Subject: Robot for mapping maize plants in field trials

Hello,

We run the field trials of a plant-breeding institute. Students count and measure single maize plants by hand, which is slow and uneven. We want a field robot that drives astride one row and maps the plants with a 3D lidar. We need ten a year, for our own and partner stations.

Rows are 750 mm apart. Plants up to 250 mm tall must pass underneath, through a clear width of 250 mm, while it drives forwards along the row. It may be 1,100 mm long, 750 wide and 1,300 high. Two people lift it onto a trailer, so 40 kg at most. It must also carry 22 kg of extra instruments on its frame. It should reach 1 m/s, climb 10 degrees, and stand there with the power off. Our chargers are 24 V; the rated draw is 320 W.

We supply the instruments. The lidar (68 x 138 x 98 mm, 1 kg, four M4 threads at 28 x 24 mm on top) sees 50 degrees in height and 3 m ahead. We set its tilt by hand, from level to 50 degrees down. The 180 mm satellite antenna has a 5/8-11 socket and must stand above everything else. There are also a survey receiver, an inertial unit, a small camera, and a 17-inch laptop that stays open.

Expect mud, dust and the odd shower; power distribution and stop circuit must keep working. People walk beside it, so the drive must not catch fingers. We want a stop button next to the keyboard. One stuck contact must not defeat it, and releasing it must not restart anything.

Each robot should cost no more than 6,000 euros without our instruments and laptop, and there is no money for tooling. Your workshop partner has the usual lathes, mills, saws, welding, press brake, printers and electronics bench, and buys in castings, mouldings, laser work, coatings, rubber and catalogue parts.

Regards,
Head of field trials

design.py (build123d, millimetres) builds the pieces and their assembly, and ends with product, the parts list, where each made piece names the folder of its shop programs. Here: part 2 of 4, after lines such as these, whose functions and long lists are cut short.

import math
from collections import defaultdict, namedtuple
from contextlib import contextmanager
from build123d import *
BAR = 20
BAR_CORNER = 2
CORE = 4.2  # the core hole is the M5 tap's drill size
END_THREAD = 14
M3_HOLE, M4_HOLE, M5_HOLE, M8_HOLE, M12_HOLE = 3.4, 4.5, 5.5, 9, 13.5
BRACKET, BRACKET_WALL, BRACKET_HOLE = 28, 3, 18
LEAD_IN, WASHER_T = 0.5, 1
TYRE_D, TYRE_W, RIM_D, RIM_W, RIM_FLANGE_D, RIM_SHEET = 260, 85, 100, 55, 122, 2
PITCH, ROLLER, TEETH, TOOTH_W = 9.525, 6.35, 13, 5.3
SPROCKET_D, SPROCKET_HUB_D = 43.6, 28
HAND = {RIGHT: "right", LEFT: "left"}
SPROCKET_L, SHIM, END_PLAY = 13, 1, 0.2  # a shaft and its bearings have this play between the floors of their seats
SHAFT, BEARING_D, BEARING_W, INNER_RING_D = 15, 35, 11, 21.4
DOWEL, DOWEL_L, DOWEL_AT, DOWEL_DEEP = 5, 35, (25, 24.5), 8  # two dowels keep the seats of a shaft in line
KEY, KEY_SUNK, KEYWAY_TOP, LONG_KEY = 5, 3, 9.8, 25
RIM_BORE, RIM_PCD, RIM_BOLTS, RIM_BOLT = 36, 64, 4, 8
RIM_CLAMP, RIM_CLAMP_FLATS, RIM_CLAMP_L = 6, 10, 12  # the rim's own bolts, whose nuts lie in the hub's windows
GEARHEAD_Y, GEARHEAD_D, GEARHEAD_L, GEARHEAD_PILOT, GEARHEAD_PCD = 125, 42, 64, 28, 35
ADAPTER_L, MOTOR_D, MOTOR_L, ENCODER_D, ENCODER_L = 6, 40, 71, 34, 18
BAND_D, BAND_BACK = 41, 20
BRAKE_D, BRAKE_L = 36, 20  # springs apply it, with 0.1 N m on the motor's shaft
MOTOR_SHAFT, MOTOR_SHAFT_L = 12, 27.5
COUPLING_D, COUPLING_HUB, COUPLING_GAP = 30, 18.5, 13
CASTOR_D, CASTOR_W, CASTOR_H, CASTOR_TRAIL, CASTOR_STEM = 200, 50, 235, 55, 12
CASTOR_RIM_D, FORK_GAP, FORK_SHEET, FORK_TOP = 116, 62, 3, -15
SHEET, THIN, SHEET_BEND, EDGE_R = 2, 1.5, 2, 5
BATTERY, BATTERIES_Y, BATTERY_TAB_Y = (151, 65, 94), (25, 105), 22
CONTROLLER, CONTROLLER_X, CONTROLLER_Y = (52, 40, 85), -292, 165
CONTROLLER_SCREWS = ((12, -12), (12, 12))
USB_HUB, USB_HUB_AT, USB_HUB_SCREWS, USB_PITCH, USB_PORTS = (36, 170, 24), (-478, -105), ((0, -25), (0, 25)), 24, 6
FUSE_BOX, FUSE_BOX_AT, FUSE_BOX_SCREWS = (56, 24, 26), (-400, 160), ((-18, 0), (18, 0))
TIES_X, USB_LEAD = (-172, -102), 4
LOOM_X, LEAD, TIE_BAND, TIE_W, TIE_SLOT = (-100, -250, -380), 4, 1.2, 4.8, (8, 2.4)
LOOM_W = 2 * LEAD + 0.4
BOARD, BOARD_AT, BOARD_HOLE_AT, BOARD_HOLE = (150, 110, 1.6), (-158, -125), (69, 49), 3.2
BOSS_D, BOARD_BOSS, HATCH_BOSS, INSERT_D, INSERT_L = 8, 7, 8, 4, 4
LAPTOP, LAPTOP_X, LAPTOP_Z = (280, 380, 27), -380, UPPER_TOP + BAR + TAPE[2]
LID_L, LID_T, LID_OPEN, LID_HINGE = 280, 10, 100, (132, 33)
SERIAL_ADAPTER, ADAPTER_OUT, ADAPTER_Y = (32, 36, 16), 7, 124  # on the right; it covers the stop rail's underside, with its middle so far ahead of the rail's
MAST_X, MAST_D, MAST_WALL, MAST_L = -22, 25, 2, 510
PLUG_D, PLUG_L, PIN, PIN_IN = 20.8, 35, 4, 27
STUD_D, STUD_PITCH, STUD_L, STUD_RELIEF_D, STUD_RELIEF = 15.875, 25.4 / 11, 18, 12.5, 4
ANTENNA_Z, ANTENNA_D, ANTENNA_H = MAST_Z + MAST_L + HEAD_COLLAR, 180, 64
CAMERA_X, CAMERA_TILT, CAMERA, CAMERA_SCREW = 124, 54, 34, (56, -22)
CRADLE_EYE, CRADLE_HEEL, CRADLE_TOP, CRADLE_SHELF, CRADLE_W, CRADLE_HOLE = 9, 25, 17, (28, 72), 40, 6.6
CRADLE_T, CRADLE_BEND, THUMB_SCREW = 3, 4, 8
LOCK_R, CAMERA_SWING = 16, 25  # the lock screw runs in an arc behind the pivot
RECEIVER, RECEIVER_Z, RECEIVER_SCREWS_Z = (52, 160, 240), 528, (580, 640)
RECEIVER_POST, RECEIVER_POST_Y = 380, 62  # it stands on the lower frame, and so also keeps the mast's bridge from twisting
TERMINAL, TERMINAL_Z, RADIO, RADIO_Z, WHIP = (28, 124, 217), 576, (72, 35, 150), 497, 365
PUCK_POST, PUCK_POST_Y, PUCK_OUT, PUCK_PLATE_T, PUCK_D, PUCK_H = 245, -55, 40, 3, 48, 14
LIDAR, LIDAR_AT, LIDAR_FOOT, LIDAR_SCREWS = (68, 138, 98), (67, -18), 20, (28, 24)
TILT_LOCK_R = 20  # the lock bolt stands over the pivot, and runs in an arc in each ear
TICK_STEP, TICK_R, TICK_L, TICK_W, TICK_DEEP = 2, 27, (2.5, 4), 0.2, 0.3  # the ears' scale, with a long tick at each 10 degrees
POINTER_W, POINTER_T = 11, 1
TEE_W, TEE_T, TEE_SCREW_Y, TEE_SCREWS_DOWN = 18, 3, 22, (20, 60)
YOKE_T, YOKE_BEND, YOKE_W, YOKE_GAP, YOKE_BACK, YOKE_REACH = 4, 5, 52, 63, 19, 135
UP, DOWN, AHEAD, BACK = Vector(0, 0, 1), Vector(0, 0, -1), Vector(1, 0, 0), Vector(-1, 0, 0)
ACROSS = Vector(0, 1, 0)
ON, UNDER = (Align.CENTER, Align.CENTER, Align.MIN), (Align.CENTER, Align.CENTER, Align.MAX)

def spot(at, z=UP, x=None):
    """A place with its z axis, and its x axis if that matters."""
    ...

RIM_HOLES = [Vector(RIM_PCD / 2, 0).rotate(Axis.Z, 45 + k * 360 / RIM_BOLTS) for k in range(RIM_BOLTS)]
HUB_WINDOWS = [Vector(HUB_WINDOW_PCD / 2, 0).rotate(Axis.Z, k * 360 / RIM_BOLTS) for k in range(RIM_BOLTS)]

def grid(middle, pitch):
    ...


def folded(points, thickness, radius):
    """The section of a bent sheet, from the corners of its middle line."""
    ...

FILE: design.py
def make_tilt_pointer():
    """The washer of both tilt bolts; its tip reads the ear's scale."""
    half, shoulder = POINTER_W / 2, TILT_LOCK_R + 2
    with BuildPart() as pointer:
        with BuildSketch():
            Circle(half)
            Polygon((0, -half), (shoulder, -half), (TICK_R, 0), (shoulder, half), (0, half), align=None)
            with Locations((0, 0), (TILT_LOCK_R, 0)):
                Circle(M5_HOLE / 2, mode=Mode.SUBTRACT)
        extrude(amount=POINTER_T)
    return pointer.part


TEE_SCREWS = [*[(0, side * TEE_SCREW_Y) for side in HAND], *[(down, 0) for down in TEE_SCREWS_DOWN]]


def make_hanger_plate():
    """A tee behind the sensor rail, with x down the hanger: it keeps their faces in one plane, and so the lidar's heading."""
    with BuildPart() as plate:
        with BuildSketch() as outline:
            Rectangle(TEE_W, 2 * TEE_SCREW_Y + TEE_W)
            Rectangle(TEE_SCREWS_DOWN[-1] + TEE_W / 2, TEE_W, align=(Align.MIN, Align.CENTER))
            fillet(outline.vertices(), EDGE_R)
            with Locations(*TEE_SCREWS):
                Circle(M5_HOLE / 2, mode=Mode.SUBTRACT)
        extrude(amount=TEE_T)
    return plate.part


def cradle_cheek():
    """The flat part of the cradle that lies on the arm, round its screw."""
    with BuildSketch() as cheek:
        with BuildLine():
            Polyline((0, CRADLE_EYE), (CRADLE_SHELF[1], CRADLE_EYE), (CRADLE_SHELF[1], 0), (CRADLE_HEEL, -CRADLE_HEEL), (-LOCK_R, -CRADLE_HEEL),
                     (-CRADLE_HEEL, -LOCK_R), (-CRADLE_HEEL, 0), (-CRADLE_EYE, CRADLE_EYE), close=True)
        make_face()
        fillet([v for v in cheek.vertices() if v.X != 0 and (v.X, v.Y) != (CRADLE_SHELF[1], CRADLE_EYE)], EDGE_R)
        Circle(M5_HOLE / 2, mode=Mode.SUBTRACT)
        with BuildLine(mode=Mode.PRIVATE) as swing:
            CenterArc((0, 0), LOCK_R, 180 + CAMERA_TILT - CAMERA_SWING, 2 * CAMERA_SWING)
        SlotArc(swing.edge(), M5_HOLE, mode=Mode.SUBTRACT)
    return cheek.sketch


def make_camera_cradle():
    """Its y axis is the tilt axis, and it lies on the arm with y = 0; the camera looks along x."""
    top = CRADLE_TOP - CRADLE_T / 2
    shelf, cheek = folded([(-CRADLE_T / 2, CRADLE_EYE), (-CRADLE_T / 2, top), (-CRADLE_W, top)], CRADLE_T, CRADLE_BEND), cradle_cheek()
    with BuildPart() as cradle:
        extrude(Plane.XZ * cheek, amount=CRADLE_T, dir=-ACROSS)
        extrude(Plane.YZ.offset(CRADLE_SHELF[0]) * shelf, amount=CRADLE_SHELF[1] - CRADLE_SHELF[0], dir=AHEAD)
        with Locations((*CAMERA_SCREW, CRADLE_TOP)):
            Hole(CRADLE_HOLE / 2, CRADLE_T)
    return cradle.part


# ---------------------------------------------------------------- bought: fasteners and profile fittings

def cap_screw(d, length):
    """ISO 4762."""
    head, key = {4: (7, 3), 5: (8.5, 4), 6: (10, 5), 8: (13, 6), 12: (18, 10)}[d]
    with BuildPart() as screw:
        Cylinder(head / 2, d, align=ON)
        Cylinder(d / 2, length, align=UNDER)
        with BuildSketch(Plane.XY.offset(d)):
            RegularPolygon(key / 2, 6, major_radius=False)
        extrude(amount=-0.55 * d, mode=Mode.SUBTRACT)
    return screw.part


def button_screw(d, length):
    """ISO 7380."""
    head, high, key = 1.9 * d, 0.55 * d, {3: 2, 4: 2.5, 5: 3}[d]
    with BuildPart() as screw:
        with BuildSketch(Plane.XZ):
            Polygon((0, -length), (d / 2, -length), (d / 2, 0), (head / 2, 0), (head / 2, 0.2 * high), (0.4 * head, 0.65 * high), (0.22 * head, high), (0, high), align=None)
        revolve(axis=Axis.Z)
        with BuildSketch(Plane.XY.offset(high)):
            RegularPolygon(key / 2, 6, major_radius=False)
        extrude(amount=-0.6 * high, mode=Mode.SUBTRACT)
    return screw.part


def ring(outside, bore, width):
    with BuildPart() as piece:
        Cylinder(outside / 2, width, align=ON)
        Hole(bore / 2)
    return piece.part


def make_set_screw():
    with BuildPart() as screw:
        Cylinder(2, 5, align=UNDER)
        with BuildSketch():
            RegularPolygon(1, 6, major_radius=False)
        extrude(amount=-2, mode=Mode.SUBTRACT)
    return screw.part


def clinch_nut(d, shank, body, height):
    with BuildPart() as nut:
        Cylinder(body / 2, height, align=ON)
        Cylinder(shank / 2, 0.9, align=UNDER)
        Hole(d / 2)
    return nut.part


def make_insert():
    with BuildPart() as insert:
        Cylinder(INSERT_D / 2, INSERT_L, align=UNDER)
        Hole(3 / 2)
    return insert.part


def make_lock_nut():
    """ISO 7040, M5."""
    with BuildPart() as nut:
        with BuildSketch():
            RegularPolygon(4, 6, major_radius=False)
        extrude(amount=4.7)
        Cylinder(3.5, 6.2, align=ON)  # the nylon ring's collar
        Hole(2.5)
    return nut.part


def make_thumb_screw():
    with BuildPart() as screw:
        Cylinder(3.175, THUMB_SCREW, align=UNDER)
        Cylinder(7, 8, align=ON)
        with BuildSketch(Plane.XY.offset(8)):
            Circle(11)
            with PolarLocations(12, 10):
                Circle(2, mode=Mode.SUBTRACT)
        extrude(amount=11)
    return screw.part


SLOT_NUT_THREAD = 5  # thread diameter
SLOT_NUT_L = 11.5  # length along the groove
SLOT_NUT_W = 8  # width under the lips
SLOT_NUT_B = 3.7  # thickness under the lips
SLOT_NUT_EDGE = 2.4  # height of the upright sides, above the bevels
SLOT_NUT_NECK = 4.8  # width of the rib that stands in the opening
SLOT_NUT_RIB = 0.8  # height of that rib
SLOT_NUT_END = 4  # from the thread's axis to the near end
SLOT_NUT_BALL = 2  # diameter of the sprung ball
SLOT_NUT_OUT = 0.8  # the ball stands out, pressed in by the groove's floor


def make_slot_nut():
    low = SLOT_NUT_W / 2 - (SLOT_NUT_B - SLOT_NUT_EDGE)  # half the width of the underside, between 45 degree bevels
    with BuildPart() as nut:
        with BuildSketch(Plane.YZ.offset(-SLOT_NUT_END)):
            with BuildLine():
                Polyline((-SLOT_NUT_W / 2, 0), (-SLOT_NUT_W / 2, -SLOT_NUT_EDGE), (-low, -SLOT_NUT_B), (low, -SLOT_NUT_B), (SLOT_NUT_W / 2, -SLOT_NUT_EDGE), (SLOT_NUT_W / 2, 0),
                         (SLOT_NUT_NECK / 2, 0), (SLOT_NUT_NECK / 2, SLOT_NUT_RIB), (-SLOT_NUT_NECK / 2, SLOT_NUT_RIB), (-SLOT_NUT_NECK / 2, 0), close=True)
            make_face()
        extrude(amount=SLOT_NUT_L)
        with Locations((SLOT_NUT_L - SLOT_NUT_END - SLOT_NUT_BALL / 2 - 0.6, 0, SLOT_NUT_BALL / 2 - SLOT_NUT_B - SLOT_NUT_OUT)):
            Sphere(SLOT_NUT_BALL / 2)  # the sprung ball, which presses on the groove's floor
        Cylinder(SLOT_NUT_THREAD / 2, 4 * SLOT_NUT_B, mode=Mode.SUBTRACT)
    return nut.part


def make_angle_bracket():
    """Its legs run along x and z from the inside corner of two profiles."""
    with BuildPart() as bracket:
        with BuildSketch(Plane.XZ):
            Polygon((0, 0), (BRACKET, 0), (BRACKET, BRACKET_WALL), (BRACKET_WALL, BRACKET), (0, BRACKET), align=None)
        extrude(amount=BAR / 2 - 0.5, both=True)
        with Locations((BRACKET_WALL, 0, BRACKET_WALL)):
            Box(BRACKET, BAR - 6, BRACKET, align=(Align.MIN, Align.CENTER, Align.MIN), mode=Mode.SUBTRACT)
        with Locations((BRACKET_HOLE, 0, BRACKET_WALL), spot((BRACKET_WALL, 0, BRACKET_HOLE), AHEAD)):
            Hole(M5_HOLE / 2, BRACKET_WALL)
    return bracket.part


def make_end_cap():
    with BuildPart() as cap:
        with BuildSketch():
            RectangleRounded(BAR, BAR, BAR_CORNER)
        extrude(amount=3)
        chamfer(cap.edges().group_by(Axis.Z)[-1], LEAD_IN)
        Cylinder(CORE / 2 + 0.04, 5, align=UNDER)  # its ribbed peg is driven into the core hole
    return cap.part


def make_cable_tie(tail=30):
    """Drawn tight round a rail along x and the lead that lies on it."""
    band, wide = TIE_BAND, TIE_W
    with BuildPart() as tie:
        with BuildSketch(Plane.YZ):
            with BuildSketch(mode=Mode.PRIVATE) as room:
                Polygon((-BAR / 2, -BAR / 2), (BAR / 2, -BAR / 2), (BAR / 2, BAR / 2), (2, BAR / 2 + USB_LEAD + 0.2), (-2, BAR / 2 + USB_LEAD + 0.2), (-BAR / 2, BAR / 2), align=None)
            add(offset(room.sketch, band, mode=Mode.PRIVATE))
            add(room.sketch, mode=Mode.SUBTRACT)
        extrude(amount=wide / 2, both=True)
        with Locations((0, -BAR / 2 + 2, -BAR / 2)):
            Box(wide + 3, 6, 5, align=UNDER)
            Box(wide, band, tail, align=UNDER)
    return tie.part


def make_adapter_tie():
    """Drawn tight round the stop rail, which lies along y, and the serial adapter under it."""
    half, low = BAR / 2, -BAR / 2 - SERIAL_ADAPTER[2]
    rear, front = (ADAPTER_OUT + way * SERIAL_ADAPTER[0] / 2 for way in (-1, 1))
    with BuildPart() as tie:
        with BuildSketch(Plane.XZ):
            with BuildSketch(mode=Mode.PRIVATE) as room:
                Polygon((-half, half), (-half, BAR_CORNER - half), (rear, low), (front, low), (front, -half), (half, half), align=None)
            add(offset(room.sketch, TIE_BAND, mode=Mode.PRIVATE))
            add(room.sketch, mode=Mode.SUBTRACT)
        extrude(amount=TIE_W / 2, both=True)
        with Locations((ADAPTER_OUT, 0, low)):
            Box(6, TIE_W + 3, 5, align=UNDER)  # head; the tail is cut off
    return tie.part


def make_loom_tie():
    """Drawn tight round a loom along x, and the web of the deck under z = 0."""
    with BuildPart() as tie:
        with BuildSketch(Plane.YZ):
            with Locations((0, (LOOM_W - THIN) / 2)):
                RectangleRounded(LOOM_W + 2 * TIE_BAND, LOOM_W + THIN + 2 * TIE_BAND, TIE_BAND)
                Rectangle(LOOM_W, LOOM_W + THIN, mode=Mode.SUBTRACT)
        extrude(amount=TIE_W / 2, both=True)
        with Locations((0, 0, LOOM_W)):
            Box(TIE_W + 3, 6, 5, align=ON)  # head; the tail is cut off
    return tie.part


def make_mast_tie(lead_d):
    """Drawn tight round the mast and the lead that lies on it, toward +x."""
    band, wide, r, tip = TIE_BAND, TIE_W, MAST_D / 2, MAST_D / 2 + lead_d + 0.1
    with BuildPart() as tie:
        with BuildSketch():
            with Locations((-r, 0)):
                Rectangle(5, 6, align=(Align.MAX, Align.CENTER))  # head; the tail is cut off
            for more, mode in ((band, Mode.ADD), (0, Mode.SUBTRACT)):
                leaves = Vector(r + more, 0).rotate(Axis.Z, 30)
                Circle(r + more, mode=mode)
                Polygon((leaves.X, -leaves.Y), (tip + more, -2), (tip + more, 2), leaves, align=None, mode=mode)
        extrude(amount=wide / 2, both=True)
    return tie.part


def strip(size):
    with BuildPart() as piece:
        Box(*size, align=UNDER)
    return piece.part


def parallel_key(width, length, form="A"):
    """DIN 6885: form A has round ends, and form B square ones."""
    with BuildPart() as key:
        with BuildSketch():
            if form == "A":
                SlotOverall(length, width)
            else:
                Rectangle(length, width)
        extrude(amount=width)
        chamfer(key.faces().sort_by(Axis.Z)[0].edges() + key.faces().sort_by(Axis.Z)[-1].edges(), 0.3)
    return key.part


def make_dowel():
    """ISO 2338."""
    with BuildPart() as dowel:
        Cylinder(DOWEL / 2, DOWEL_L, align=ON)
        chamfer(dowel.edges().filter_by(GeomType.CIRCLE), LEAD_IN)
    return dowel.part


def make_spring_pin():
    length, wall = 24, 0.8
    with BuildPart() as pin:
        with Locations((0, 0, -length / 2)):
            Cylinder(PIN / 2, length)
            chamfer(pin.edges().filter_by(GeomType.CIRCLE), 0.75, wall / 2)
            Cylinder(PIN / 2 - wall, length, mode=Mode.SUBTRACT)
        with Locations((0, -PIN / 2, -length / 2)):
            Box(0.48, PIN, length, mode=Mode.SUBTRACT)
    return pin.part


# ---------------------------------------------------------------- bought: drive and wheels

PITCH_R = PITCH / 2 / math.sin(math.pi / TEETH)


def make_sprocket():
    """The teeth are centred on z = 0, with a gap and the keyway toward +x."""
    tip_r, hub_d, seat, flank = SPROCKET_D / 2, SPROCKET_HUB_D, 0.505 * ROLLER, 0.12 * ROLLER * (TEETH + 2)
    span = math.radians(70 - 45 / TEETH)  # half the angle of a roller's seat
    end = Vector(PITCH_R - seat * math.cos(span), seat * math.sin(span))
    centre = Vector(PITCH_R - (seat + flank) * math.cos(span), (seat + flank) * math.sin(span))  # of the flank
    on, tip = [centre + (end - centre).rotate(Axis.Z, turn) for turn in (7, 14)]
    low = lambda p: (p.X, -p.Y)
    with BuildSketch() as gap:
        with BuildLine():
            ThreePointArc(end, (PITCH_R - seat, 0), low(end))
            ThreePointArc(low(end), low(on), low(tip))
            Polyline(low(tip), (tip_r + 2, -tip.Y), (tip_r + 2, tip.Y), tip)
            ThreePointArc(tip, on, end)
        make_face()
    with BuildPart() as sprocket:
        with BuildSketch(Plane.XY.offset(-TOOTH_W / 2)):
            Circle(tip_r)
            with PolarLocations(0, TEETH):
                add(gap.sketch, mode=Mode.SUBTRACT)
        extrude(amount=TOOTH_W)
        with Locations((0, 0, -TOOTH_W / 2)):
            Cylinder(hub_d / 2, SPROCKET_L, align=ON)
        Hole(SHAFT / 2)
        Box(KEYWAY_TOP, KEY, 3 * SPROCKET_L, align=(Align.MIN, Align.CENTER, Align.CENTER), mode=Mode.SUBTRACT)
    return sprocket.part


def roller_chain(links):
    """A closed loop round two equal sprockets, at the origin and along +x."""
    plate_h, inner_gap, inner_w, pin_d, pin_l, outer_t = 8.26, 5.72, 8.53, 3.28, 13.5, 1.05
    run, wrap = (links - TEETH) / 2, TEETH / 2

    def pin(s):
        if s >= run + wrap:
            return Vector(run * PITCH, 0) - pin(s - run - wrap)
        return Vector(min(s, run) * PITCH, 0) + Vector(0, PITCH_R).rotate(Axis.Z, -max(s - run, 0) * 360 / TEETH)

    with BuildPart() as inner:
        with BuildSketch(Plane.XY.offset(-inner_w / 2), Plane.XY.offset(inner_gap / 2)):
            SlotCenterToCenter(PITCH, plate_h)
        extrude(amount=(inner_w - inner_gap) / 2)
        with GridLocations(PITCH, 0, 2, 1):
            Cylinder(ROLLER / 2, inner_gap)
            Hole(pin_d / 2 + 0.04)
    with BuildPart() as outer:
        with BuildSketch(Plane.XY.offset(-inner_w / 2 - 0.05 - outer_t), Plane.XY.offset(inner_w / 2 + 0.05)):
            SlotCenterToCenter(PITCH, plate_h)
        extrude(amount=outer_t)
        with GridLocations(PITCH, 0, 2, 1):
            Cylinder(pin_d / 2, pin_l)
    pins = [pin(s % links) for s in range(links + 1)]
    return Part(Compound([(inner, outer)[s % 2].part.solid().moved(spot((p + q) / 2, UP, q - p)) for s, (p, q) in enumerate(zip(pins, pins[1:]))]).wrapped)


def sector(inner, outer, angle):
    with BuildSketch() as piece:
        Polygon((0, 0), Vector(2 * outer, 0).rotate(Axis.Z, -angle / 2), Vector(2 * outer, 0).rotate(Axis.Z, angle / 2), align=None)
        Circle(outer, mode=Mode.INTERSECT)
        Circle(inner, mode=Mode.SUBTRACT)
    return piece.sketch


def coupling_hub(bore, key, key_top, claw_turn):
    """The claws stand on z = 0; the keyway and its set screw lie toward +x."""
    claw = sector(8, COUPLING_D / 2, 45)
    with BuildPart() as hub:
        Cylinder(COUPLING_D / 2, COUPLING_HUB, align=UNDER)
        Hole(bore / 2)
        Box(key_top, key, COUPLING_HUB, align=(Align.MIN, Align.CENTER, Align.MAX), mode=Mode.SUBTRACT)
        with Locations(spot((COUPLING_D / 2, 0, -COUPLING_HUB / 2), AHEAD)):
            Hole(2, COUPLING_D / 2)
        with BuildSketch():
            with PolarLocations(0, 2, claw_turn):
                add(claw)
        extrude(amount=COUPLING_GAP - 1.5)
    return hub.part


def make_coupling_spider():
    arm = sector(5, COUPLING_D / 2, 45)
    with BuildPart() as spider:
        with BuildSketch():
            Circle(7.8)
            with PolarLocations(0, 4, 45):
                add(arm)
            Circle(5, mode=Mode.SUBTRACT)
        extrude(amount=COUPLING_GAP)
    return spider.part


MOTOR_KEY, MOTOR_KEY_L, MOTOR_KEY_FLOOR, MOTOR_KEY_Z = 4, 20, 3.5, 16.5  # 79 MPa at 11 N m, so its hub is of steel
GEARHEAD_HOLES = [Vector(GEARHEAD_PCD / 2, 0).rotate(Axis.Z, 45 + 90 * k) for k in range(4)]
MOTOR_REAR = GEARHEAD_L + ADAPTER_L + MOTOR_L


def make_gearhead():
    with BuildPart() as head:
        Cylinder(GEARHEAD_D / 2, GEARHEAD_L, align=UNDER)
        chamfer(head.edges().filter_by(GeomType.CIRCLE), LEAD_IN)
        Cylinder(GEARHEAD_PILOT / 2 - 0.02, 3, align=ON)
        with Locations(*GEARHEAD_HOLES):
            Hole(2, 10)
        Cylinder(MOTOR_SHAFT / 2 + 0.05, 40, mode=Mode.SUBTRACT)
    return head.part


def make_motor_flange():
    with BuildPart() as flange:
        with Locations((0, 0, -GEARHEAD_L)):
            Cylinder(GEARHEAD_D / 2, ADAPTER_L, align=UNDER)
    return flange.part


def make_motor():
    with BuildPart() as motor:
        with Locations((0, 0, -MOTOR_REAR)):
            Cylinder(MOTOR_D / 2, MOTOR_L, align=ON)
        chamfer(motor.edges().group_by(Axis.Z)[0], 1)
        with Locations((MOTOR_D / 2, 0, 8 - MOTOR_REAR)):
            Box(8, 14, 9)  # terminal plug
    return motor.part


def make_motor_band():
    with BuildPart() as band:
        with Locations((0, 0, -GEARHEAD_L - ADAPTER_L - BAND_BACK)):
            Cylinder(BAND_D / 2, ADAPTER_L, align=UNDER)
            Hole(MOTOR_D / 2)
    return band.part


def make_motor_brake():
    with BuildPart() as brake:
        with Locations((0, 0, -MOTOR_REAR)):
            Cylinder(BRAKE_D / 2, BRAKE_L, align=UNDER)
        chamfer(brake.edges().group_by(Axis.Z)[0], LEAD_IN)
        with Locations((MOTOR_D / 2 - 1, 0, -MOTOR_REAR - BRAKE_L / 2)):
            Box(10, 10, 8)  # keyed plug
    return brake.part


def make_encoder():
    with BuildPart() as encoder:
        with Locations((0, 0, -MOTOR_REAR - BRAKE_L)):
            Cylinder(ENCODER_D / 2, ENCODER_L, align=UNDER)
        fillet(encoder.edges().group_by(Axis.Z)[0], 2)
        with Locations((ENCODER_D / 2 + 2, 0, -MOTOR_REAR - BRAKE_L - ENCODER_L / 2)):
            Box(10, 16, 8)  # keyed plug
    return encoder.part


def make_motor_shaft():
    with BuildPart() as shaft:
        with Locations((0, 0, -20)):
            Cylinder(MOTOR_SHAFT / 2, 20 + MOTOR_SHAFT_L, align=ON)
        chamfer(shaft.edges().group_by(Axis.Z)[-1], LEAD_IN)
        with BuildSketch(Plane.YZ.offset(MOTOR_KEY_FLOOR)):
            with Locations((0, MOTOR_KEY_Z)):
                SlotOverall(MOTOR_KEY_L, MOTOR_KEY, rotation=90)
        extrude(amount=MOTOR_KEY, mode=Mode.SUBTRACT)
    return shaft.part


def pressed_rim(bore, seat, width, flange, sheet):
    """Half the section of a rim of two dished halves, back to back on z = 0."""
    r, z, lip = seat / 2, width / 2, flange / 2
    half = [(bore / 2, sheet), (r - 5, sheet), (r - sheet, sheet + 7), (r - sheet, z - 2), (r + 1, z + sheet),
            (lip - 2, z + sheet), (lip, z + 2 * sheet), (lip, z + 0.5), (lip - 1, z), (r, z), (r, 6), (r - 3, 0.5)]
    with BuildSketch(Plane.XZ) as section:
        Polygon(*half, *[(x, -y) for x, y in half[::-1]], align=None)
    return section.sketch


def make_rim():
    section = pressed_rim(RIM_BORE, RIM_D, RIM_W, RIM_FLANGE_D, RIM_SHEET)
    with BuildPart() as rim:
        revolve(section, axis=Axis.Z)
        with Locations(*RIM_HOLES):
            Hole(M8_HOLE / 2)
        with BuildSketch():  # bolts and nuts that hold the halves together when the wheel is off its hub
            with Locations(*HUB_WINDOWS):
                RegularPolygon(RIM_CLAMP_FLATS / 2, 6, major_radius=False)
        extrude(amount=RIM_SHEET + 0.75 * RIM_CLAMP, both=True)
        with Locations(*[at + UP * RIM_SHEET for at in HUB_WINDOWS]):
            Cylinder(RIM_CLAMP / 2, RIM_CLAMP_L, align=UNDER)
        with Locations(Location((RIM_D / 2 - 6, 0, 16), (0, 90, 0))):
            Cylinder(4, 10)  # valve
        with Locations((RIM_D / 2 - 10, 0, 12)):
            Cylinder(4, 20, align=ON)
    return rim.part


def tyre_section(d, w, seat, rim_w, flange, wall):
    """A casing whose beads stand on the rim's seat, between its flanges."""
    middle, tall = (d + flange) / 4 - 3, (d - flange) / 2 + 6
    with BuildSketch(Plane.XZ) as section:
        with Locations((middle, 0)):
            RectangleRounded(tall, w, 0.42 * min(tall, w))
        with Locations((seat / 2, 0)):
            Rectangle(middle - seat / 2, rim_w, align=(Align.MIN, Align.CENTER))
        with Locations((flange / 2 + 0.2, rim_w), (flange / 2 + 0.2, -rim_w)):
            Rectangle(flange, rim_w, align=(Align.MAX, Align.CENTER), mode=Mode.SUBTRACT)
        with Locations((middle, 0)):
            RectangleRounded(tall - 2 * wall, w - 2 * wall, 0.42 * min(tall, w) - wall, mode=Mode.SUBTRACT)
    return section.sketch


def make_tyre():
    blocks, groove, deep = 30, 5, 4
    casing = tyre_section(TYRE_D, TYRE_W, RIM_D, RIM_W, RIM_FLANGE_D, 9)
    r = TYRE_D / 2
    with BuildPart() as tyre:
        revolve(casing, axis=Axis.Z)
        with BuildSketch(Plane.XZ):
            with Locations((r, 8), (r, -8)):
                Rectangle(2 * deep, 3)
        revolve(axis=Axis.Z, mode=Mode.SUBTRACT)
        with BuildPart(mode=Mode.PRIVATE) as notch:  # between two blocks of a shoulder
            with BuildSketch(Plane.XZ):
                Polygon((r - deep + 0.5, 9), (r - deep - 1.5, 20), (r - 13, 32), (r - 24, 39), (r - 24, 45), (r + 2, 45), (r + 2, 9), align=None)
            extrude(amount=groove / 2, both=True)
        add([Rot(0, 0, (k + half / 2) * 360 / blocks) * Rot(180 * half, 0, 0) * notch.part for k in range(blocks) for half in (0, 1)], mode=Mode.SUBTRACT)
    return tyre.part


def make_castor_head():
    """Seats on z = 0: the upper ball race, with its stem and king pin."""
    with BuildPart() as head:
        Cylinder(CASTOR_STEM / 2, 20, align=ON)
        with BuildSketch(Plane.XZ):
            Polygon((0, 0), (29, 0), (36, -5), (36, -7), (8, -7), (8, FORK_TOP - FORK_SHEET - 0.1), (14, FORK_TOP - FORK_SHEET - 0.1), (12, FORK_TOP - 8), (0, FORK_TOP - 8), align=None)
        revolve(axis=Axis.Z)
    return head.part


CASTOR_AXLE = Vector(-CASTOR_TRAIL, 0, CASTOR_D / 2 - CASTOR_H)


def make_castor_fork():
    nose, heel, axle = FORK_GAP / 2 + FORK_SHEET, -CASTOR_TRAIL - 16, CASTOR_AXLE.Z
    with BuildPart() as fork:
        with BuildSketch(Plane.XY.offset(FORK_TOP)) as crown:
            with Locations((heel, 0)):
                Rectangle(nose + 10 - heel, 2 * nose, align=(Align.MIN, Align.CENTER))
            fillet(crown.vertices().group_by(Axis.X)[-1], nose - 1)
        extrude(amount=-CASTOR_H)
        with BuildSketch(Plane.XY.offset(FORK_TOP - FORK_SHEET)) as room:
            with Locations((heel, 0)):
                Rectangle(nose + 10 - FORK_SHEET - heel, FORK_GAP, align=(Align.MIN, Align.CENTER))
            fillet(room.vertices().group_by(Axis.X)[-1], nose - 1 - FORK_SHEET)
        extrude(amount=-CASTOR_H, mode=Mode.SUBTRACT)
        with BuildSketch(Plane.XZ):  # the legs from the side
            with BuildLine():
                Polyline((nose + 12, FORK_TOP - 14), (nose + 12, FORK_TOP), (heel + 18, FORK_TOP), (heel, FORK_TOP - 24), (heel, axle))
                ThreePointArc((heel, axle), (-CASTOR_TRAIL - 3, axle - 15.7), (-CASTOR_TRAIL + 15, axle - 5.5))
                ThreePointArc((-CASTOR_TRAIL + 15, axle - 5.5), (-8, -72), (nose + 12, FORK_TOP - 14))
            make_face()
        extrude(amount=nose + 1, both=True, mode=Mode.INTERSECT)
        with Locations((0, 0, FORK_TOP)):
            Cone(43, 37, -FORK_TOP - 7.1, align=ON)  # lower ball race
        Cylinder(8.05, 60, mode=Mode.SUBTRACT)
        with Locations(spot(CASTOR_AXLE, ACROSS)):
            Cylinder(6, 2 * nose + 22)
        for side in HAND:  # axle bolt's head and nut
            with BuildSketch(Plane(CASTOR_AXLE + ACROSS * side * nose, AHEAD, ACROSS * side)):
                RegularPolygon(9, 6, major_radius=False)
            extrude(amount=8)
    return fork.part


CASTOR_RIM = (CASTOR_RIM_D - 16, 36, CASTOR_RIM_D)  # seat, width between the flanges, flange


def make_castor_rim():
    section = pressed_rim(30, *CASTOR_RIM, 1.5)
    with BuildPart() as rim:
        revolve(section, axis=Axis.Z)
        Cylinder(16, FORK_GAP - 0.4)
        with PolarLocations(32, 3):
            Cylinder(5, 12)  # rim bolts
        Hole(6.05)
    return rim.part


def make_castor_tyre():
    casing = tyre_section(CASTOR_D, CASTOR_W, *CASTOR_RIM, 7)
    with BuildPart() as tyre:
        revolve(casing, axis=Axis.Z)
        with BuildSketch(Plane.XZ):
            with Locations(*[(CASTOR_D / 2 - drop, way * z) for way in (-1, 1) for z, drop in ((4, 0), (12, 1.5))]):
                Rectangle(5, 2)  # ribbed tread
        revolve(axis=Axis.Z, mode=Mode.SUBTRACT)
    return tyre.part


# ---------------------------------------------------------------- bought: electrics and sensors

SEAM = 0.8  # width and depth of the gap between two shells


def seam(length, width, corner):
    """The sketch of such a gap, round a housing of that outline."""
    with BuildSketch() as gap:
        Rectangle(length + SEAM, width + SEAM)
        RectangleRounded(length - 2 * SEAM, width - 2 * SEAM, corner - SEAM, mode=Mode.SUBTRACT)
    return gap.sketch


def case(size, corner, taps=(), d=4):
    """A housing that stands on z = 0, with tapped holes in its underside."""
    with BuildPart() as box:
        Box(*size, align=ON)
        fillet(box.edges().filter_by(Axis.Z), corner)
        chamfer(box.edges().group_by(Axis.Z)[-1], corner / 3)
        for at in taps:
            with Locations(at):
                Cylinder(d / 2, 8, align=ON, mode=Mode.SUBTRACT)
    return box.part


BATTERY_TAB = (-BATTERY[0] / 2 + 8, BATTERY[2] + 4)


def make_battery():
    with BuildPart() as battery:
        Box(*BATTERY, align=ON)
        fillet(battery.edges().filter_by(Axis.Z) + battery.edges().group_by(Axis.Z)[-1], 2.5)
        for side in HAND:  # 6.3 mm tabs
            with Locations((BATTERY_TAB[0] + 10, side * BATTERY_TAB_Y, BATTERY[2])):
                Box(3, 6.3, 4.4, align=ON)
            with Locations((BATTERY_TAB[0] + 5, side * BATTERY_TAB_Y, BATTERY_TAB[1])):
                Box(10, 6.3, 0.8)
    return battery.part


CONTROLLER_SOCKETS = {"supply": 12, "enable": 25, "motor": 38, "brake": 51, "encoder": 64, "data": 77}  # heights on both its side faces


def make_motor_controller():
    body = case(CONTROLLER, 2, CONTROLLER_SCREWS)
    with BuildPart() as controller:
        add(body)
        with Locations(*[(x, side * CONTROLLER[1] / 2, 12) for x in (-20, -14, 14, 20) for side in HAND]):
            Box(3, 6, CONTROLLER[2] - 24, align=ON, mode=Mode.SUBTRACT)  # cooling ribs
        with Locations(*[(0, side * CONTROLLER[1] / 2, z) for z in CONTROLLER_SOCKETS.values() for side in HAND]):
            Box(16, 4, 10, mode=Mode.SUBTRACT)
    return controller.part


USB_PLUG, USB_SOCKET = (8, 16, 22), (4.5, 12, 10)
USB_B_PLUG, USB_B_SOCKET = (12, 12, 22), (7.3, 8, 10)
USB_PORTS_Y = [(k - (USB_PORTS - 1) / 2) * USB_PITCH for k in range(USB_PORTS)]


def make_usb_hub():
    body = case(USB_HUB, 4, USB_HUB_SCREWS)
    with BuildPart() as hub:
        add(body)
        with Locations((0, USB_PORTS_Y[0], USB_HUB[2])):
            Box(*USB_B_SOCKET, align=UNDER, mode=Mode.SUBTRACT)  # type B, to the laptop
        with Locations(*[(0, y, USB_HUB[2]) for y in USB_PORTS_Y[1:]]):
            Box(*USB_SOCKET, align=UNDER, mode=Mode.SUBTRACT)  # type A, to the devices
    return hub.part


def make_usb_plug(grip=USB_PLUG, socket=USB_SOCKET):
    with BuildPart() as plug:
        Box(*grip, align=ON)
        chamfer(plug.edges().group_by(Axis.Z)[-1], 2)
        Box(socket[0] + 0.06, socket[1], socket[2] - 1, align=UNDER)  # gripped by the socket's springs
    return plug.part


def make_main_fuse():
    body = case(FUSE_BOX, 3, FUSE_BOX_SCREWS)
    with BuildPart() as holder:
        add(body)
        with Locations((0, 0, FUSE_BOX[2])):
            Box(40, 20, 7, align=ON)  # the gasketed cap over the blade fuse
    return holder.part


STOP_DEEP, STOP_TAB, SWITCH_DEEP, SWITCH_TAB, TAB_L = 36, 4, 20, 8, 8


def make_stop_body():
    with BuildPart() as body:
        Cylinder(14.75, 11, align=ON)
        fillet(body.edges().group_by(Axis.Z)[-1], 1.2)
        Cylinder(11, 13, align=UNDER)
        Cylinder(10, STOP_DEEP, align=UNDER)  # contact block
        with Locations((0, 0, -STOP_DEEP)):
            with GridLocations(2 * STOP_TAB, 2 * STOP_TAB, 2, 2):
                Box(0.8, 4.8, TAB_L, align=UNDER)
        with Locations((0, 0, 11)):
            Hole(9.1, 6)
    return body.part


def make_stop_head():
    with BuildPart() as head:
        with Locations((0, 0, 20)):
            Cylinder(20, 19, align=ON)
        fillet(head.edges().group_by(Axis.Z)[-1], 9.5)
        with Locations((0, 0, 10)):
            Cylinder(9, 12, align=ON)
    return head.part


def make_stop_nut():
    with BuildPart() as nut:
        with BuildSketch():
            Circle(14.5)
            with PolarLocations(14.5, 12):
                Circle(1.5, mode=Mode.SUBTRACT)
            Circle(11, mode=Mode.SUBTRACT)
        extrude(amount=6)
    return nut.part


SWITCH_PIVOT, SWITCH_THROW, SWITCH_POLES = 8, 22, 10.5


def make_main_switch():
    """The case's top seats behind the panel on z = 0."""
    with BuildPart() as switch:
        Box(29, 19, SWITCH_DEEP, align=UNDER)
        Cylinder(6, 12, align=ON)
        with Locations((0, 0, 12)):
            Hole(4.35, 12 - SWITCH_PIVOT + 4.35)
        with Locations((0, 0, -SWITCH_DEEP)):
            with GridLocations(2 * SWITCH_TAB, SWITCH_POLES, 2, 2):
                Box(0.8, 6.3, TAB_L, align=UNDER)
    return switch.part


def make_switch_lever():
    with BuildPart() as lever:
        with Locations(Location((0, 0, SWITCH_PIVOT), (0, -SWITCH_THROW / 2, 0))):
            Sphere(4.3)
            Cone(2, 2.6, 17, align=ON)
        fillet(lever.edges().filter_by(GeomType.CIRCLE).sort_by(Axis.Z)[-1], 2)
    return lever.part


def panel_nut(flats, bore, thickness):
    with BuildPart() as nut:
        with BuildSketch():
            RegularPolygon(flats / 2, 6, major_radius=False)
            Circle(bore / 2, mode=Mode.SUBTRACT)
        extrude(amount=thickness)
    return nut.part


START_D, START_THREAD, START_DEEP, START_TAB, START_BUTTON, START_TRAVEL = 16, 15, 26, 4, 12, 2.5
CHARGE_D, CHARGE_THREAD, CHARGE_DEEP, CHARGE_TAB, PANEL_NUT = 21, 12, 18, 4, 3


def make_start_body():
    """The head seats on the panel's front, z = 0."""
    with BuildPart() as body:
        Cylinder(START_D / 2 + 1, 2, align=ON)
        chamfer(body.edges().group_by(Axis.Z)[-1], 0.8)
        Cylinder(START_D / 2, START_THREAD, align=UNDER)
        Cylinder(START_D / 2 - 1, START_DEEP, align=UNDER)  # contact block
        with Locations((0, 0, -START_DEEP)):
            with GridLocations(2 * START_TAB, 0, 2, 1):
                Box(0.5, 2.8, TAB_L, align=UNDER)
        Hole(START_BUTTON / 2 + 0.1, START_TRAVEL + 0.1)
    return body.part


def make_start_button():
    with BuildPart() as button:
        Cylinder(START_BUTTON / 2, START_TRAVEL, align=ON)
        fillet(button.edges().group_by(Axis.Z)[-1], 0.3)
    return button.part

def make_charge_socket():
    """The flange seats on the panel's front, z = 0; its cap is screwed on."""
    with BuildPart() as socket:
        Cylinder(14, 3, align=ON)
        with BuildSketch():  # cap
            Circle(12.5)
            with PolarLocations(13, 12):
                Circle(1.5, mode=Mode.SUBTRACT)
        extrude(amount=15)
        Cylinder(CHARGE_D / 2, CHARGE_THREAD, align=UNDER)
        Cylinder(CHARGE_D / 2 - 2, CHARGE_DEEP, align=UNDER)
        with Locations((0, 0, -CHARGE_DEEP)):
            with GridLocations(2 * CHARGE_TAB, 0, 2, 1):
                Cylinder(2, TAB_L, align=UNDER)  # solder cups
    return socket.part


CABLE_GLAND_D = 12  # entry thread, major diameter
CABLE_GLAND_TL = 8  # length of the entry thread, from the hexagon
CABLE_GLAND_RING = 1  # sealing ring under the hexagon, squeezed
CABLE_GLAND_S = 15  # spanner size of body and dome nut
CABLE_GLAND_H = 21  # height above the panel, tightened
CABLE_GLAND_HEX = 5.0  # top of the body's hexagon above the panel
CABLE_GLAND_NECK = 12.4  # neck inside the dome nut
CABLE_GLAND_SEAL = 9.8  # outside of the seal
CABLE_GLAND_CMAX = 7  # thickest cable
CABLE_GLAND_NS = 18  # spanner size of the locknut
CABLE_GLAND_NT = 5  # thickness of the locknut
CABLE_GLAND_PANEL = 2  # panel between sealing ring and locknut, as drawn


def cable_gland_helper(s, z, h):
    with BuildPart() as hexagon:
        with Locations((0, 0, z)):
            Cylinder(0.578 * s, h, align=(Align.CENTER, Align.CENTER, Align.MIN))
        chamfer(hexagon.faces().sort_by(Axis.Z)[-1].edges(), 0.05 * s)
        with BuildSketch(Plane.XY.offset(z)):
            RegularPolygon(s / 2, 6, major_radius=False)
        extrude(amount=h, mode=Mode.INTERSECT)
    return hexagon.part


def make_cable_gland_body():
    r, top, end = CABLE_GLAND_D / 2, 0.66 * CABLE_GLAND_H, CABLE_GLAND_RING - CABLE_GLAND_TL
    with BuildPart() as body:
        add(cable_gland_helper(CABLE_GLAND_S, CABLE_GLAND_RING, CABLE_GLAND_HEX - CABLE_GLAND_RING))
        with BuildSketch(Plane.XZ):  # entry thread below, neck for the dome nut above
            Polygon((0, end), (r - 0.7, end), (r, end + 0.7), (r, CABLE_GLAND_RING + 0.5), (CABLE_GLAND_NECK / 2, CABLE_GLAND_RING + 0.5), (CABLE_GLAND_NECK / 2, top), (0, top), align=None)
        revolve(axis=Axis.Z)
        with BuildSketch(Plane.XZ):  # cable bore, and the pocket of the seal
            Polygon((0, -CABLE_GLAND_TL - 1), (CABLE_GLAND_CMAX / 2 + 0.4, -CABLE_GLAND_TL - 1), (CABLE_GLAND_CMAX / 2 + 0.4, CABLE_GLAND_HEX), (CABLE_GLAND_SEAL / 2, CABLE_GLAND_HEX), (CABLE_GLAND_SEAL / 2, top + 1), (0, top + 1), align=None)
        revolve(axis=Axis.Z, mode=Mode.SUBTRACT)
    return body.part


def make_cable_gland_seal():
    with BuildPart() as seal:
        with BuildSketch(Plane.XZ):
            Polygon((CABLE_GLAND_CMAX / 2, CABLE_GLAND_HEX), (CABLE_GLAND_SEAL / 2 - 0.05, CABLE_GLAND_HEX), (CABLE_GLAND_SEAL / 2 - 0.05, 0.7 * CABLE_GLAND_H), (CABLE_GLAND_CMAX / 2 + 0.6, 0.93 * CABLE_GLAND_H), (CABLE_GLAND_CMAX / 2, 0.93 * CABLE_GLAND_H), align=None)
        revolve(axis=Axis.Z)
        with BuildSketch():  # the sealing ring under the hexagon
            Circle(CABLE_GLAND_S / 2)
            Circle(CABLE_GLAND_D / 2 + 0.1, mode=Mode.SUBTRACT)
        extrude(amount=CABLE_GLAND_RING)
    return seal.part


def make_cable_gland_dome_nut():
    low, mouth = CABLE_GLAND_HEX + 1, CABLE_GLAND_CMAX / 2 + 0.7
    with BuildPart() as nut:
        add(cable_gland_helper(CABLE_GLAND_S, low, 0.64 * CABLE_GLAND_H - low))
        with BuildSketch(Plane.XZ):  # the rounded dome
            with BuildLine():
                Polyline((0, low), (0.48 * CABLE_GLAND_S, low), (0.48 * CABLE_GLAND_S, 0.7 * CABLE_GLAND_H))
                RadiusArc((0.48 * CABLE_GLAND_S, 0.7 * CABLE_GLAND_H), (mouth + 0.5, CABLE_GLAND_H), -0.42 * CABLE_GLAND_S)
                Polyline((mouth + 0.5, CABLE_GLAND_H), (0, CABLE_GLAND_H), (0, low))
            make_face()
        revolve(axis=Axis.Z)
        with BuildSketch(Plane.XZ):  # thread, then the cone that squeezes the seal
            Polygon((0, low - 1), (CABLE_GLAND_NECK / 2 + 0.05, low - 1), (CABLE_GLAND_NECK / 2 + 0.05, 0.67 * CABLE_GLAND_H), (CABLE_GLAND_SEAL / 2, 0.7 * CABLE_GLAND_H + 0.1), (mouth, 0.93 * CABLE_GLAND_H), (mouth, CABLE_GLAND_H + 1), (0, CABLE_GLAND_H + 1), align=None)
        revolve(axis=Axis.Z, mode=Mode.SUBTRACT)
    return nut.part


def make_cable_gland_locknut():
    with BuildPart() as nut:
        add(cable_gland_helper(CABLE_GLAND_NS, CABLE_GLAND_PANEL, CABLE_GLAND_NT), rotation=(180, 0, 0))
        Cylinder(CABLE_GLAND_D / 2 + 0.05, 4 * CABLE_GLAND_H, mode=Mode.SUBTRACT)
    return nut.part


LAPTOP_TOP, HINGE_Y, HINGE_W, HINGE_PIN, HINGE_COVER = 2, 150, 30, 4, (14, 6)
LAPTOP_SOCKETS = [spot((-50, -LAPTOP[1] / 2, 14), -ACROSS, UP), spot((-LAPTOP[0] / 2, -170, 14), BACK, UP)]
KEYBOARD, KEYBOARD_X, KEY_PITCH, KEY_PLATE = (6, 17), 45, 19, (124, 333, 0.5)


def make_laptop_base():
    with BuildPart() as base:
        with BuildSketch():
            RectangleRounded(*LAPTOP[:2], 6)
        extrude(amount=LAPTOP[2] - LAPTOP_TOP)
        with Locations(*LAPTOP_SOCKETS):
            Box(*USB_SOCKET, align=UNDER, mode=Mode.SUBTRACT)
        with Locations(*[(30 + 7 * k, -LAPTOP[1] / 2, 13) for k in range(8)]):
            Box(3, 6, 12, mode=Mode.SUBTRACT)  # vents
    return base.part


def make_laptop_deck():
    with BuildPart() as deck:
        with BuildSketch(Plane.XY.offset(LAPTOP[2])):
            RectangleRounded(*LAPTOP[:2], 6)
            with Locations((KEYBOARD_X, 0)):
                Rectangle(KEYBOARD[0] * KEY_PITCH + 2, KEYBOARD[1] * KEY_PITCH + 2, mode=Mode.SUBTRACT)
        extrude(amount=-LAPTOP_TOP)
        with Locations((KEYBOARD_X, 0, LAPTOP[2] - LAPTOP_TOP)):
            Box(*KEY_PLATE, align=ON, mode=Mode.SUBTRACT)
        with Locations((-80, 0, LAPTOP[2])):
            Box(60, 90, 2, mode=Mode.SUBTRACT)  # touch pad
        with Locations(*[(-101, side * 22, LAPTOP[2]) for side in HAND]):
            Box(14, 42, 1, align=UNDER)  # its two buttons
        for side in HAND:  # hinge lugs
            with BuildSketch(Plane.XZ.offset(side * HINGE_Y)):
                with Locations(LID_HINGE):
                    Circle(LID_T / 2)
                    Rectangle(LID_T, LID_HINGE[1] - LAPTOP[2], align=(Align.CENTER, Align.MAX))
            extrude(amount=HINGE_W / 2, both=True)
            with Locations(spot((LID_HINGE[0], side * HINGE_Y, LID_HINGE[1]), ACROSS)):
                Cylinder(HINGE_PIN / 2, HINGE_W + 20)
    return deck.part


def make_laptop_keys():
    with BuildPart() as keys:
        with Locations((KEYBOARD_X, 0, LAPTOP[2] - LAPTOP_TOP)):
            Box(*KEY_PLATE, align=ON)
            with GridLocations(KEY_PITCH, KEY_PITCH, *KEYBOARD):
                Box(KEY_PITCH - 3, KEY_PITCH - 3, LAPTOP_TOP + 0.5, align=ON)
    return keys.part


SCREEN, SCREEN_X, SCREEN_ROOM = (230, 350, 1), 148, 1.5


def make_laptop_lid():
    """Its y axis is the hinge; the screen faces -z."""
    edge = seam(LID_L, LAPTOP[1], 1)
    with BuildPart() as lid:
        with BuildSketch(Plane.XZ):
            with Locations(((LID_L - LID_T) / 2, 0)):
                RectangleRounded(LID_L, LID_T, LID_T / 2 - 1)
        extrude(amount=LAPTOP[1] / 2, both=True)
        extrude(Pos((LID_L - LID_T) / 2, 0) * edge, amount=SEAM / 2, both=True, mode=Mode.SUBTRACT)
        with BuildSketch(Plane.XZ):  # the raised cover between the hinges
            with Locations((HINGE_COVER[0] / 2, LID_T / 2)):
                RectangleRounded(*HINGE_COVER, 2)
        extrude(amount=HINGE_Y - HINGE_W / 2 - 1, both=True)
        with Locations((0, HINGE_Y), (0, -HINGE_Y)):
            Box(LID_T + 6, HINGE_W + 0.2, 2 * LID_T, mode=Mode.SUBTRACT)
            Cylinder(HINGE_PIN / 2, HINGE_W + 21, rotation=(90, 0, 0), mode=Mode.SUBTRACT)
        with Locations((SCREEN_X, 0, -LID_T / 2)):
            Box(SCREEN[0] + 2 * SCREEN_ROOM, SCREEN[1] + 2 * SCREEN_ROOM, SCREEN[2], align=ON, mode=Mode.SUBTRACT)
    return lid.part


def make_laptop_screen():
    with BuildPart() as screen:
        with Locations((SCREEN_X, 0, -LID_T / 2)):
            Box(*SCREEN, align=ON)
    return screen.part


WINDOW, WINDOW_AT, BEZEL, LIDAR_STUDS = (82, 60), (-23, 39), (92, 78, 3), ((36, 24), (36, 74))
LIDAR_WALL, LIDAR_PLUG, LIDAR_PLUG_AT = 5, 12, (48, 40)
LIDAR_END, LIDAR_END_SCREWS = 3, (128, 84)
LIDAR_BROW, LIDAR_GROOVES_Y = (82, 18), (34, 46, 58)
TRIPOD_PAD, TRIPOD_D, TRIPOD_DEEP = (42, 48, 4), 6.35, 7  # 1/4-20 UNC socket under the housing
LIDAR_BOARD_X, BENCH_X, BENCH_T, SCANNER_Y, LENS_Y = 11, 22, 4, -4, -42
MIRROR_AT, SCAN = Vector(38, SCANNER_Y, WINDOW_AT[1]), (15, 16)  # the beam sweeps 60 degrees across and 50 along the row
LASER_TURN = 75  # from the window's axis
MIRROR_TURN = LASER_TURN / 2  # at rest the mirror sends the beam straight ahead


def make_lidar_housing():
    """Its back is x = 0 and its underside z = 0; it hangs by the foot on its top."""
    deep, wide, high = LIDAR
    joint = seam(wide, high, 2)
    with BuildPart() as housing:
        Box(deep - BEZEL[2], wide, high, align=(Align.MIN, Align.CENTER, Align.MIN))
        fillet(housing.edges().filter_by(Axis.X), 2)
        for x in (LIDAR_END, deep - BEZEL[2] - LIDAR_END):  # the end plates' seams
            extrude(Pos(x, 0, high / 2) * (Plane.YZ * joint), amount=SEAM / 2, both=True, mode=Mode.SUBTRACT)
        with Locations(*[spot((x, *at), out) for x, out in ((0, BACK), (deep - BEZEL[2], AHEAD)) for at in grid((0, high / 2), LIDAR_END_SCREWS)]):
            Hole(2.8, 2)  # their sunk screws
            Cylinder(2.3, 2, align=UNDER)
            Hole(1, 1.5)
        with Locations(*[(deep / 2 - 1.5, side * wide / 2, z) for side in HAND for z in (8, high / 2, high - 8)]):
            Box(deep - 11, 8, 7, mode=Mode.SUBTRACT)  # screw channels between the end plates
        with Locations(*[(deep / 2 - 1.5, side * wide / 2, z) for side in HAND for z in (22, 36, 60, 76)]):
            Box(deep - 11, 2, 1.5, mode=Mode.SUBTRACT)  # grooves
        with Locations(*[(deep / 2 - 1.5, side * y, high) for side in HAND for y in LIDAR_GROOVES_Y]):
            Box(deep - 11, 1.5, 2, mode=Mode.SUBTRACT)
        with BuildSketch():
            with Locations((deep / 2, 0)):
                RectangleRounded(*TRIPOD_PAD[:2], EDGE_R)
        extrude(amount=-TRIPOD_PAD[2])
        with Locations(spot((deep / 2, 0, -TRIPOD_PAD[2]), DOWN)):
            Hole(TRIPOD_D / 2, TRIPOD_DEEP)
        with Locations((deep - BEZEL[2], WINDOW_AT[0] + BEZEL[0] / 2, BEZEL[1] + SEAM)):  # the plate over the window's frame
            Box(BEZEL[2] - 1, *LIDAR_BROW, align=(Align.MIN, Align.MAX, Align.MIN))
        with Locations(((deep - BEZEL[2]) / 2, 0, high / 2)):
            Box(deep - BEZEL[2] - 2 * LIDAR_WALL, wide - 14, high - 2 * LIDAR_WALL, mode=Mode.SUBTRACT)
        with Locations((deep - BEZEL[2] / 2, *WINDOW_AT)):
            Box(BEZEL[2], *BEZEL[:2])
            Box(BEZEL[2], *WINDOW, mode=Mode.SUBTRACT)
            Box(4 * LIDAR_WALL, WINDOW[0] - 6, WINDOW[1] - 6, mode=Mode.SUBTRACT)
        with Locations(*[spot((LIDAR_WALL, *at), AHEAD) for at in grid((0, high / 2), (104, 68))]):
            Cylinder(3, LIDAR_BOARD_X - LIDAR_WALL, align=ON)  # the board's bosses
        with Locations((deep / 2, 0, high)):
            Box(42, 38, LIDAR_FOOT - 4, align=ON)
        with BuildSketch(Plane.XY.offset(high + LIDAR_FOOT)):
            with Locations((deep / 2, 0)):
                RectangleRounded(deep - 2, YOKE_W + 6, 8)
        extrude(amount=-4)
        with Locations((deep / 2, 0, high + LIDAR_FOOT)):
            with GridLocations(*LIDAR_SCREWS, 2, 2):
                Hole(2, 10)
        with Locations(*[spot((0, side * LIDAR_PLUG_AT[0], LIDAR_PLUG_AT[1]), BACK) for side in HAND]):
            Cylinder(7, LIDAR_PLUG, align=ON)  # supply and USB plugs
    return housing.part


def make_lidar_window():
    with BuildPart() as window:
        with Locations((LIDAR[0] - BEZEL[2] + 1, *WINDOW_AT)):
            Box(2, *WINDOW)
    return window.part


def make_lidar_board():
    """Times the pulses and works out the ranges."""
    with BuildPart() as board:
        with Locations(spot((LIDAR_BOARD_X, 0, LIDAR[2] / 2), AHEAD, ACROSS)):
            Box(114, 78, BOARD[2], align=ON)
            with GridLocations(36, 34, 3, 2):
                Box(20, 20, 4, align=ON)
    return board.part


def make_lidar_bench():
    """The wall that carries the optics: the pulsed laser shines on the mirror from the side."""
    with BuildPart() as bench:
        with Locations((BENCH_X, 0, LIDAR[2] / 2)):
            Box(BENCH_T, LIDAR[1] - 14, LIDAR[2] - 2 * LIDAR_WALL, align=(Align.MIN, Align.CENTER, Align.CENTER))
        with Locations((BENCH_X, 40, MIRROR_AT.Z)):
            Box(22, 14, 14, align=(Align.MIN, Align.CENTER, Align.CENTER))
        with Locations(spot(MIRROR_AT, AHEAD.rotate(Axis.Z, LASER_TURN)) * Pos(0, 0, 26)):
            Cylinder(6, 26, align=ON)  # laser and collimator
    return bench.part


def make_lidar_lens():
    """The receiving lens, with the detector in its foot."""
    with BuildPart() as lens:
        with Locations(spot((BENCH_X + BENCH_T, LENS_Y, MIRROR_AT.Z), AHEAD)):
            Box(30, 30, 6, align=ON)
            Cone(10, 18, 32, align=ON)
    return lens.part


def make_scanner():
    """The magnet housing, about the mirror's middle, on the wedge that turns it toward the laser."""
    deep, wide, high, lip, bench = 7, 22, 26, 1, BENCH_X + BENCH_T - MIRROR_AT.X
    corners = [Vector(x, y).rotate(Axis.Z, MIRROR_TURN) for x, y in ((lip - deep, -wide / 2), (lip, -wide / 2), (lip, wide / 2), (lip - deep, wide / 2))]
    with BuildPart() as scanner:
        with BuildSketch():
            Polygon(*corners, (bench, corners[-1].Y), (bench, corners[0].Y), align=None)
        extrude(amount=high / 2, both=True)
        Box(8, 16, 20, rotation=(0, 0, MIRROR_TURN), mode=Mode.SUBTRACT)
    return scanner.part


def make_gimbal():
    """Carries the coil, and hangs in the magnet housing on two torsion bars."""
    with BuildPart() as gimbal:
        with BuildSketch(Plane.YZ):
            RectangleRounded(14, 14, 3)
            Rectangle(1, 20)
            Circle(5, mode=Mode.SUBTRACT)
        extrude(amount=0.25, both=True)
    return gimbal.part


def make_mirror():
    with BuildPart() as chip:
        with BuildSketch(Plane.YZ):
            Circle(4)
            Rectangle(9.9, 0.6)
        extrude(amount=0.25, both=True)
    return chip.part


def make_lidar_lamp():
    with BuildPart() as lamp:
        Cylinder(3, 3, align=ON)
        fillet(lamp.edges().group_by(Axis.Z)[-1], 2)
    return lamp.part


CAMERA_REAR, CAMERA_BODY_X, CAMERA_FRONT = 12, 38, 5


def make_camera_body():
    """In the cradle's coordinates."""
    joint = seam(CAMERA, CAMERA, 4)
    with BuildPart() as body:
        with Locations((CAMERA_BODY_X, CAMERA_SCREW[1], CRADLE_TOP)):
            Box(CAMERA, CAMERA, CAMERA, align=(Align.MIN, Align.CENTER, Align.MIN))
        chamfer(body.edges().filter_by(Axis.X), 2)
        front = Pos(CAMERA_BODY_X + CAMERA - CAMERA_FRONT, CAMERA_SCREW[1], CRADLE_TOP + CAMERA / 2)
        extrude(front * (Plane.YZ * joint), amount=SEAM / 2, both=True, mode=Mode.SUBTRACT)  # the front plate's seam
        with Locations(spot((CAMERA_BODY_X + CAMERA, CAMERA_SCREW[1], CRADLE_TOP + CAMERA / 2), AHEAD)):
            Cylinder(11, 6, align=ON)  # lens
            Cone(6, 9, 6, align=ON, mode=Mode.SUBTRACT)
        with Locations((*CAMERA_SCREW, CRADLE_TOP)):
            Cylinder(3.175, 7, align=ON, mode=Mode.SUBTRACT)
    return body.part


def make_camera_back():
    with BuildPart() as back:
        with Locations((CAMERA_REAR, CAMERA_SCREW[1], CRADLE_TOP + 2)):
            Box(CAMERA_BODY_X - CAMERA_REAR, CAMERA - 4, CAMERA - 4, align=(Align.MIN, Align.CENTER, Align.MIN))
        chamfer(back.edges().filter_by(Axis.X), 2)
        with Locations(*[((CAMERA_REAR + CAMERA_BODY_X) / 2, CAMERA_SCREW[1] + side * (CAMERA / 2 - 2), CRADLE_TOP + CAMERA / 2) for side in HAND]):
            Box(16, 4, 16, mode=Mode.SUBTRACT)
    return back.part


ANTENNA_RIM, ANTENNA_SOCKET, ANTENNA_PLUG = (38, 48), (10, -28), 12
ANTENNA_WALL, GROUND_Z, GROUND_D, SPIRAL_Z, SPIRAL_D = 3, 34, 150, 54, 96


def make_antenna_base():
    r = ANTENNA_D / 2
    with BuildPart() as base:
        with BuildSketch(Plane.XZ):
            with BuildLine():
                Polyline((r, ANTENNA_RIM[0]), (r, ANTENNA_RIM[1]), (r - ANTENNA_WALL, ANTENNA_RIM[1]), (r - ANTENNA_WALL, ANTENNA_RIM[0] + 1), (GROUND_D / 2 + 3, GROUND_Z),
                         (GROUND_D / 2 - 5, GROUND_Z), (48, 25), (0, 25), (0, 0), (15, 0), (17, 5), (36, 7), (50, 21))
                ThreePointArc((50, 21), (72, 27), (r, ANTENNA_RIM[0]))
            make_face()
        revolve(axis=Axis.Z)
        Cylinder(STUD_D / 2, STUD_L + 4, align=ON, mode=Mode.SUBTRACT)
        with Locations((*ANTENNA_SOCKET, -ANTENNA_PLUG)):
            Cylinder(7, 22, align=ON)  # TNC plug
    return base.part


def make_radome():
    r = ANTENNA_D / 2
    with BuildPart() as dome:
        with BuildSketch(Plane.XZ):
            with BuildLine():
                Line((0, ANTENNA_H), (0, ANTENNA_H - ANTENNA_WALL))
                ThreePointArc((0, ANTENNA_H - ANTENNA_WALL), (r / 2 - 5, ANTENNA_H - 2 - ANTENNA_WALL), (r - 10, ANTENNA_RIM[1] + 8 - ANTENNA_WALL))
                Polyline((r - 10, ANTENNA_RIM[1] + 8 - ANTENNA_WALL), (r - ANTENNA_WALL, ANTENNA_RIM[1]), (r, ANTENNA_RIM[1]))
                ThreePointArc((r, ANTENNA_RIM[1]), (r - 3, ANTENNA_RIM[1] + 5), (r - 10, ANTENNA_RIM[1] + 8))
                ThreePointArc((r - 10, ANTENNA_RIM[1] + 8), (r / 2 - 5, ANTENNA_H - 2), (0, ANTENNA_H))
            make_face()
        revolve(axis=Axis.Z)
    return dome.part


def make_antenna_boards():
    """The ground board with its amplifier, two crossed supports, and the four spiral elements that lie on them."""
    with BuildPart() as boards:
        with Locations((0, 0, GROUND_Z)):
            Cylinder(GROUND_D / 2, BOARD[2], align=ON)
            Box(50, 40, 6, align=UNDER)
        with BuildSketch(Plane.XZ, Plane.YZ):
            Polygon((-60, GROUND_Z), (60, GROUND_Z), (SPIRAL_D / 2, SPIRAL_Z), (-SPIRAL_D / 2, SPIRAL_Z), align=None)
        extrude(amount=BOARD[2] / 2, both=True)
        with BuildSketch(mode=Mode.PRIVATE) as element:
            with BuildLine():
                ThreePointArc((10, 0), (-12, 28), (4 - SPIRAL_D / 2, 0))
            trace(line_width=5)
        with BuildSketch(Plane.XY.offset(SPIRAL_Z)):
            Circle(14)
            with PolarLocations(0, 4, 10):
                add(element.sketch)
        extrude(amount=BOARD[2] / 2)
    return boards.part


RECEIVER_SOCKET, RECEIVER_PLUGS_Y, RECEIVER_PLUG = (12, 210), (-20, -45), 14
RECEIVER_COVER, STYLUS_D, STYLUS_L = 12, 6, 104
STYLUS_PLACE = spot((-RECEIVER[0], 0, TERMINAL_Z - RECEIVER_Z + TERMINAL[2] - 9), ACROSS)


def make_receiver():
    """Its front is x = 0 and its underside z = 0."""
    joint = seam(*RECEIVER[1:], 10)
    with BuildPart() as receiver:
        Box(*RECEIVER, align=(Align.MAX, Align.CENTER, Align.MIN))
        fillet(receiver.edges(), 10)
        for x in (-RECEIVER_COVER, RECEIVER_COVER - RECEIVER[0]):
            extrude(Pos(x, 0, RECEIVER[2] / 2) * (Plane.YZ * joint), amount=SEAM / 2, both=True, mode=Mode.SUBTRACT)
        with Locations(*[spot((0, RECEIVER_POST_Y, z - RECEIVER_Z), AHEAD) for z in RECEIVER_SCREWS_Z]):
            Hole(2.5, END_THREAD)
        with Locations(spot((0, *RECEIVER_SOCKET), AHEAD)):
            Cylinder(8, 16, align=ON)  # angled TNC plug
        with Locations(*[(-RECEIVER[0] / 2, y) for y in RECEIVER_PLUGS_Y]):
            Cylinder(6, RECEIVER_PLUG, align=UNDER)  # supply and serial plugs
    return receiver.part


def make_terminal():
    joint = seam(*TERMINAL[1:], 18)
    with BuildPart() as terminal:
        with Locations((-RECEIVER[0], 0, TERMINAL_Z - RECEIVER_Z)):
            Box(*TERMINAL, align=(Align.MAX, Align.CENTER, Align.MIN))
        fillet(terminal.edges().filter_by(Axis.X), 18)
        fillet(terminal.faces().sort_by(Axis.X)[0].edges(), 6)
        with Locations((-RECEIVER[0] - TERMINAL[0], 0, TERMINAL_Z - RECEIVER_Z + 165)):
            Box(3, 84, 62, mode=Mode.SUBTRACT)  # display
        middle = Pos(-RECEIVER[0] - TERMINAL[0] / 2, 0, TERMINAL_Z - RECEIVER_Z + TERMINAL[2] / 2)
        extrude(middle * (Plane.YZ * joint), amount=SEAM / 2, both=True, mode=Mode.SUBTRACT)
        with Locations(STYLUS_PLACE):
            Cylinder(STYLUS_D / 2, STYLUS_L, mode=Mode.SUBTRACT)
        with Locations(*[STYLUS_PLACE.position + (0, side * 42, -13) for side in HAND]):
            Box(6, 10, 10, mode=Mode.SUBTRACT)  # eyes for a hand strap
    return terminal.part


def make_stylus():
    with BuildPart() as stylus:
        Cylinder(STYLUS_D / 2, STYLUS_L)
        chamfer(stylus.edges().filter_by(GeomType.CIRCLE), 2)
    return stylus.part


RADIO_AT = Vector(-24, -(RECEIVER[1] + RADIO[1]) / 2, RADIO_Z - RECEIVER_Z)


def make_radio():
    joint = seam(RADIO[0], RADIO[2], 5)
    with BuildPart() as radio:
        with Locations(RADIO_AT):
            Box(*RADIO, align=ON)
        fillet(radio.edges(), 5)
        extrude(Pos(RADIO_AT + (0, RADIO[1] / 4, RADIO[2] / 2)) * (Plane.XZ * joint), amount=SEAM / 2, both=True, mode=Mode.SUBTRACT)
        with BuildSketch(Plane(RADIO_AT - ACROSS * RADIO[1] / 2, AHEAD, -ACROSS)):
            Ellipse(26, 90)  # the arched hollow round the catch
        extrude(amount=-1.5, mode=Mode.SUBTRACT)
        with Locations(RADIO_AT + (0, -RADIO[1] / 2, 50)):
            Box(14, 6, 50, mode=Mode.SUBTRACT)  # catch
    return radio.part


def make_whip():
    with BuildPart() as whip:
        with BuildSketch(Plane.XZ):
            Polygon((0, 0), (14, 0), (14, 5), (8, 7), (7, 112), (3.5, 126), (3, WHIP - 12), (4, WHIP - 10), (4, WHIP), (0, WHIP), align=None)
        revolve(axis=Axis.Z)
    return whip.part


def make_puck():
    with BuildPart() as puck:
        Cylinder(PUCK_D / 2, PUCK_H, align=ON)
        fillet(puck.edges().group_by(Axis.Z)[-1], 8)
    return puck.part


# ---------------------------------------------------------------- where each copy goes, in the order of assembly

PLACES = defaultdict(list)  # piece: the places of its copies
BODIES = defaultdict(list)  # body: its copies
SLOTS = {}  # a profile's copy: its place, its length and the nuts that were slid into it
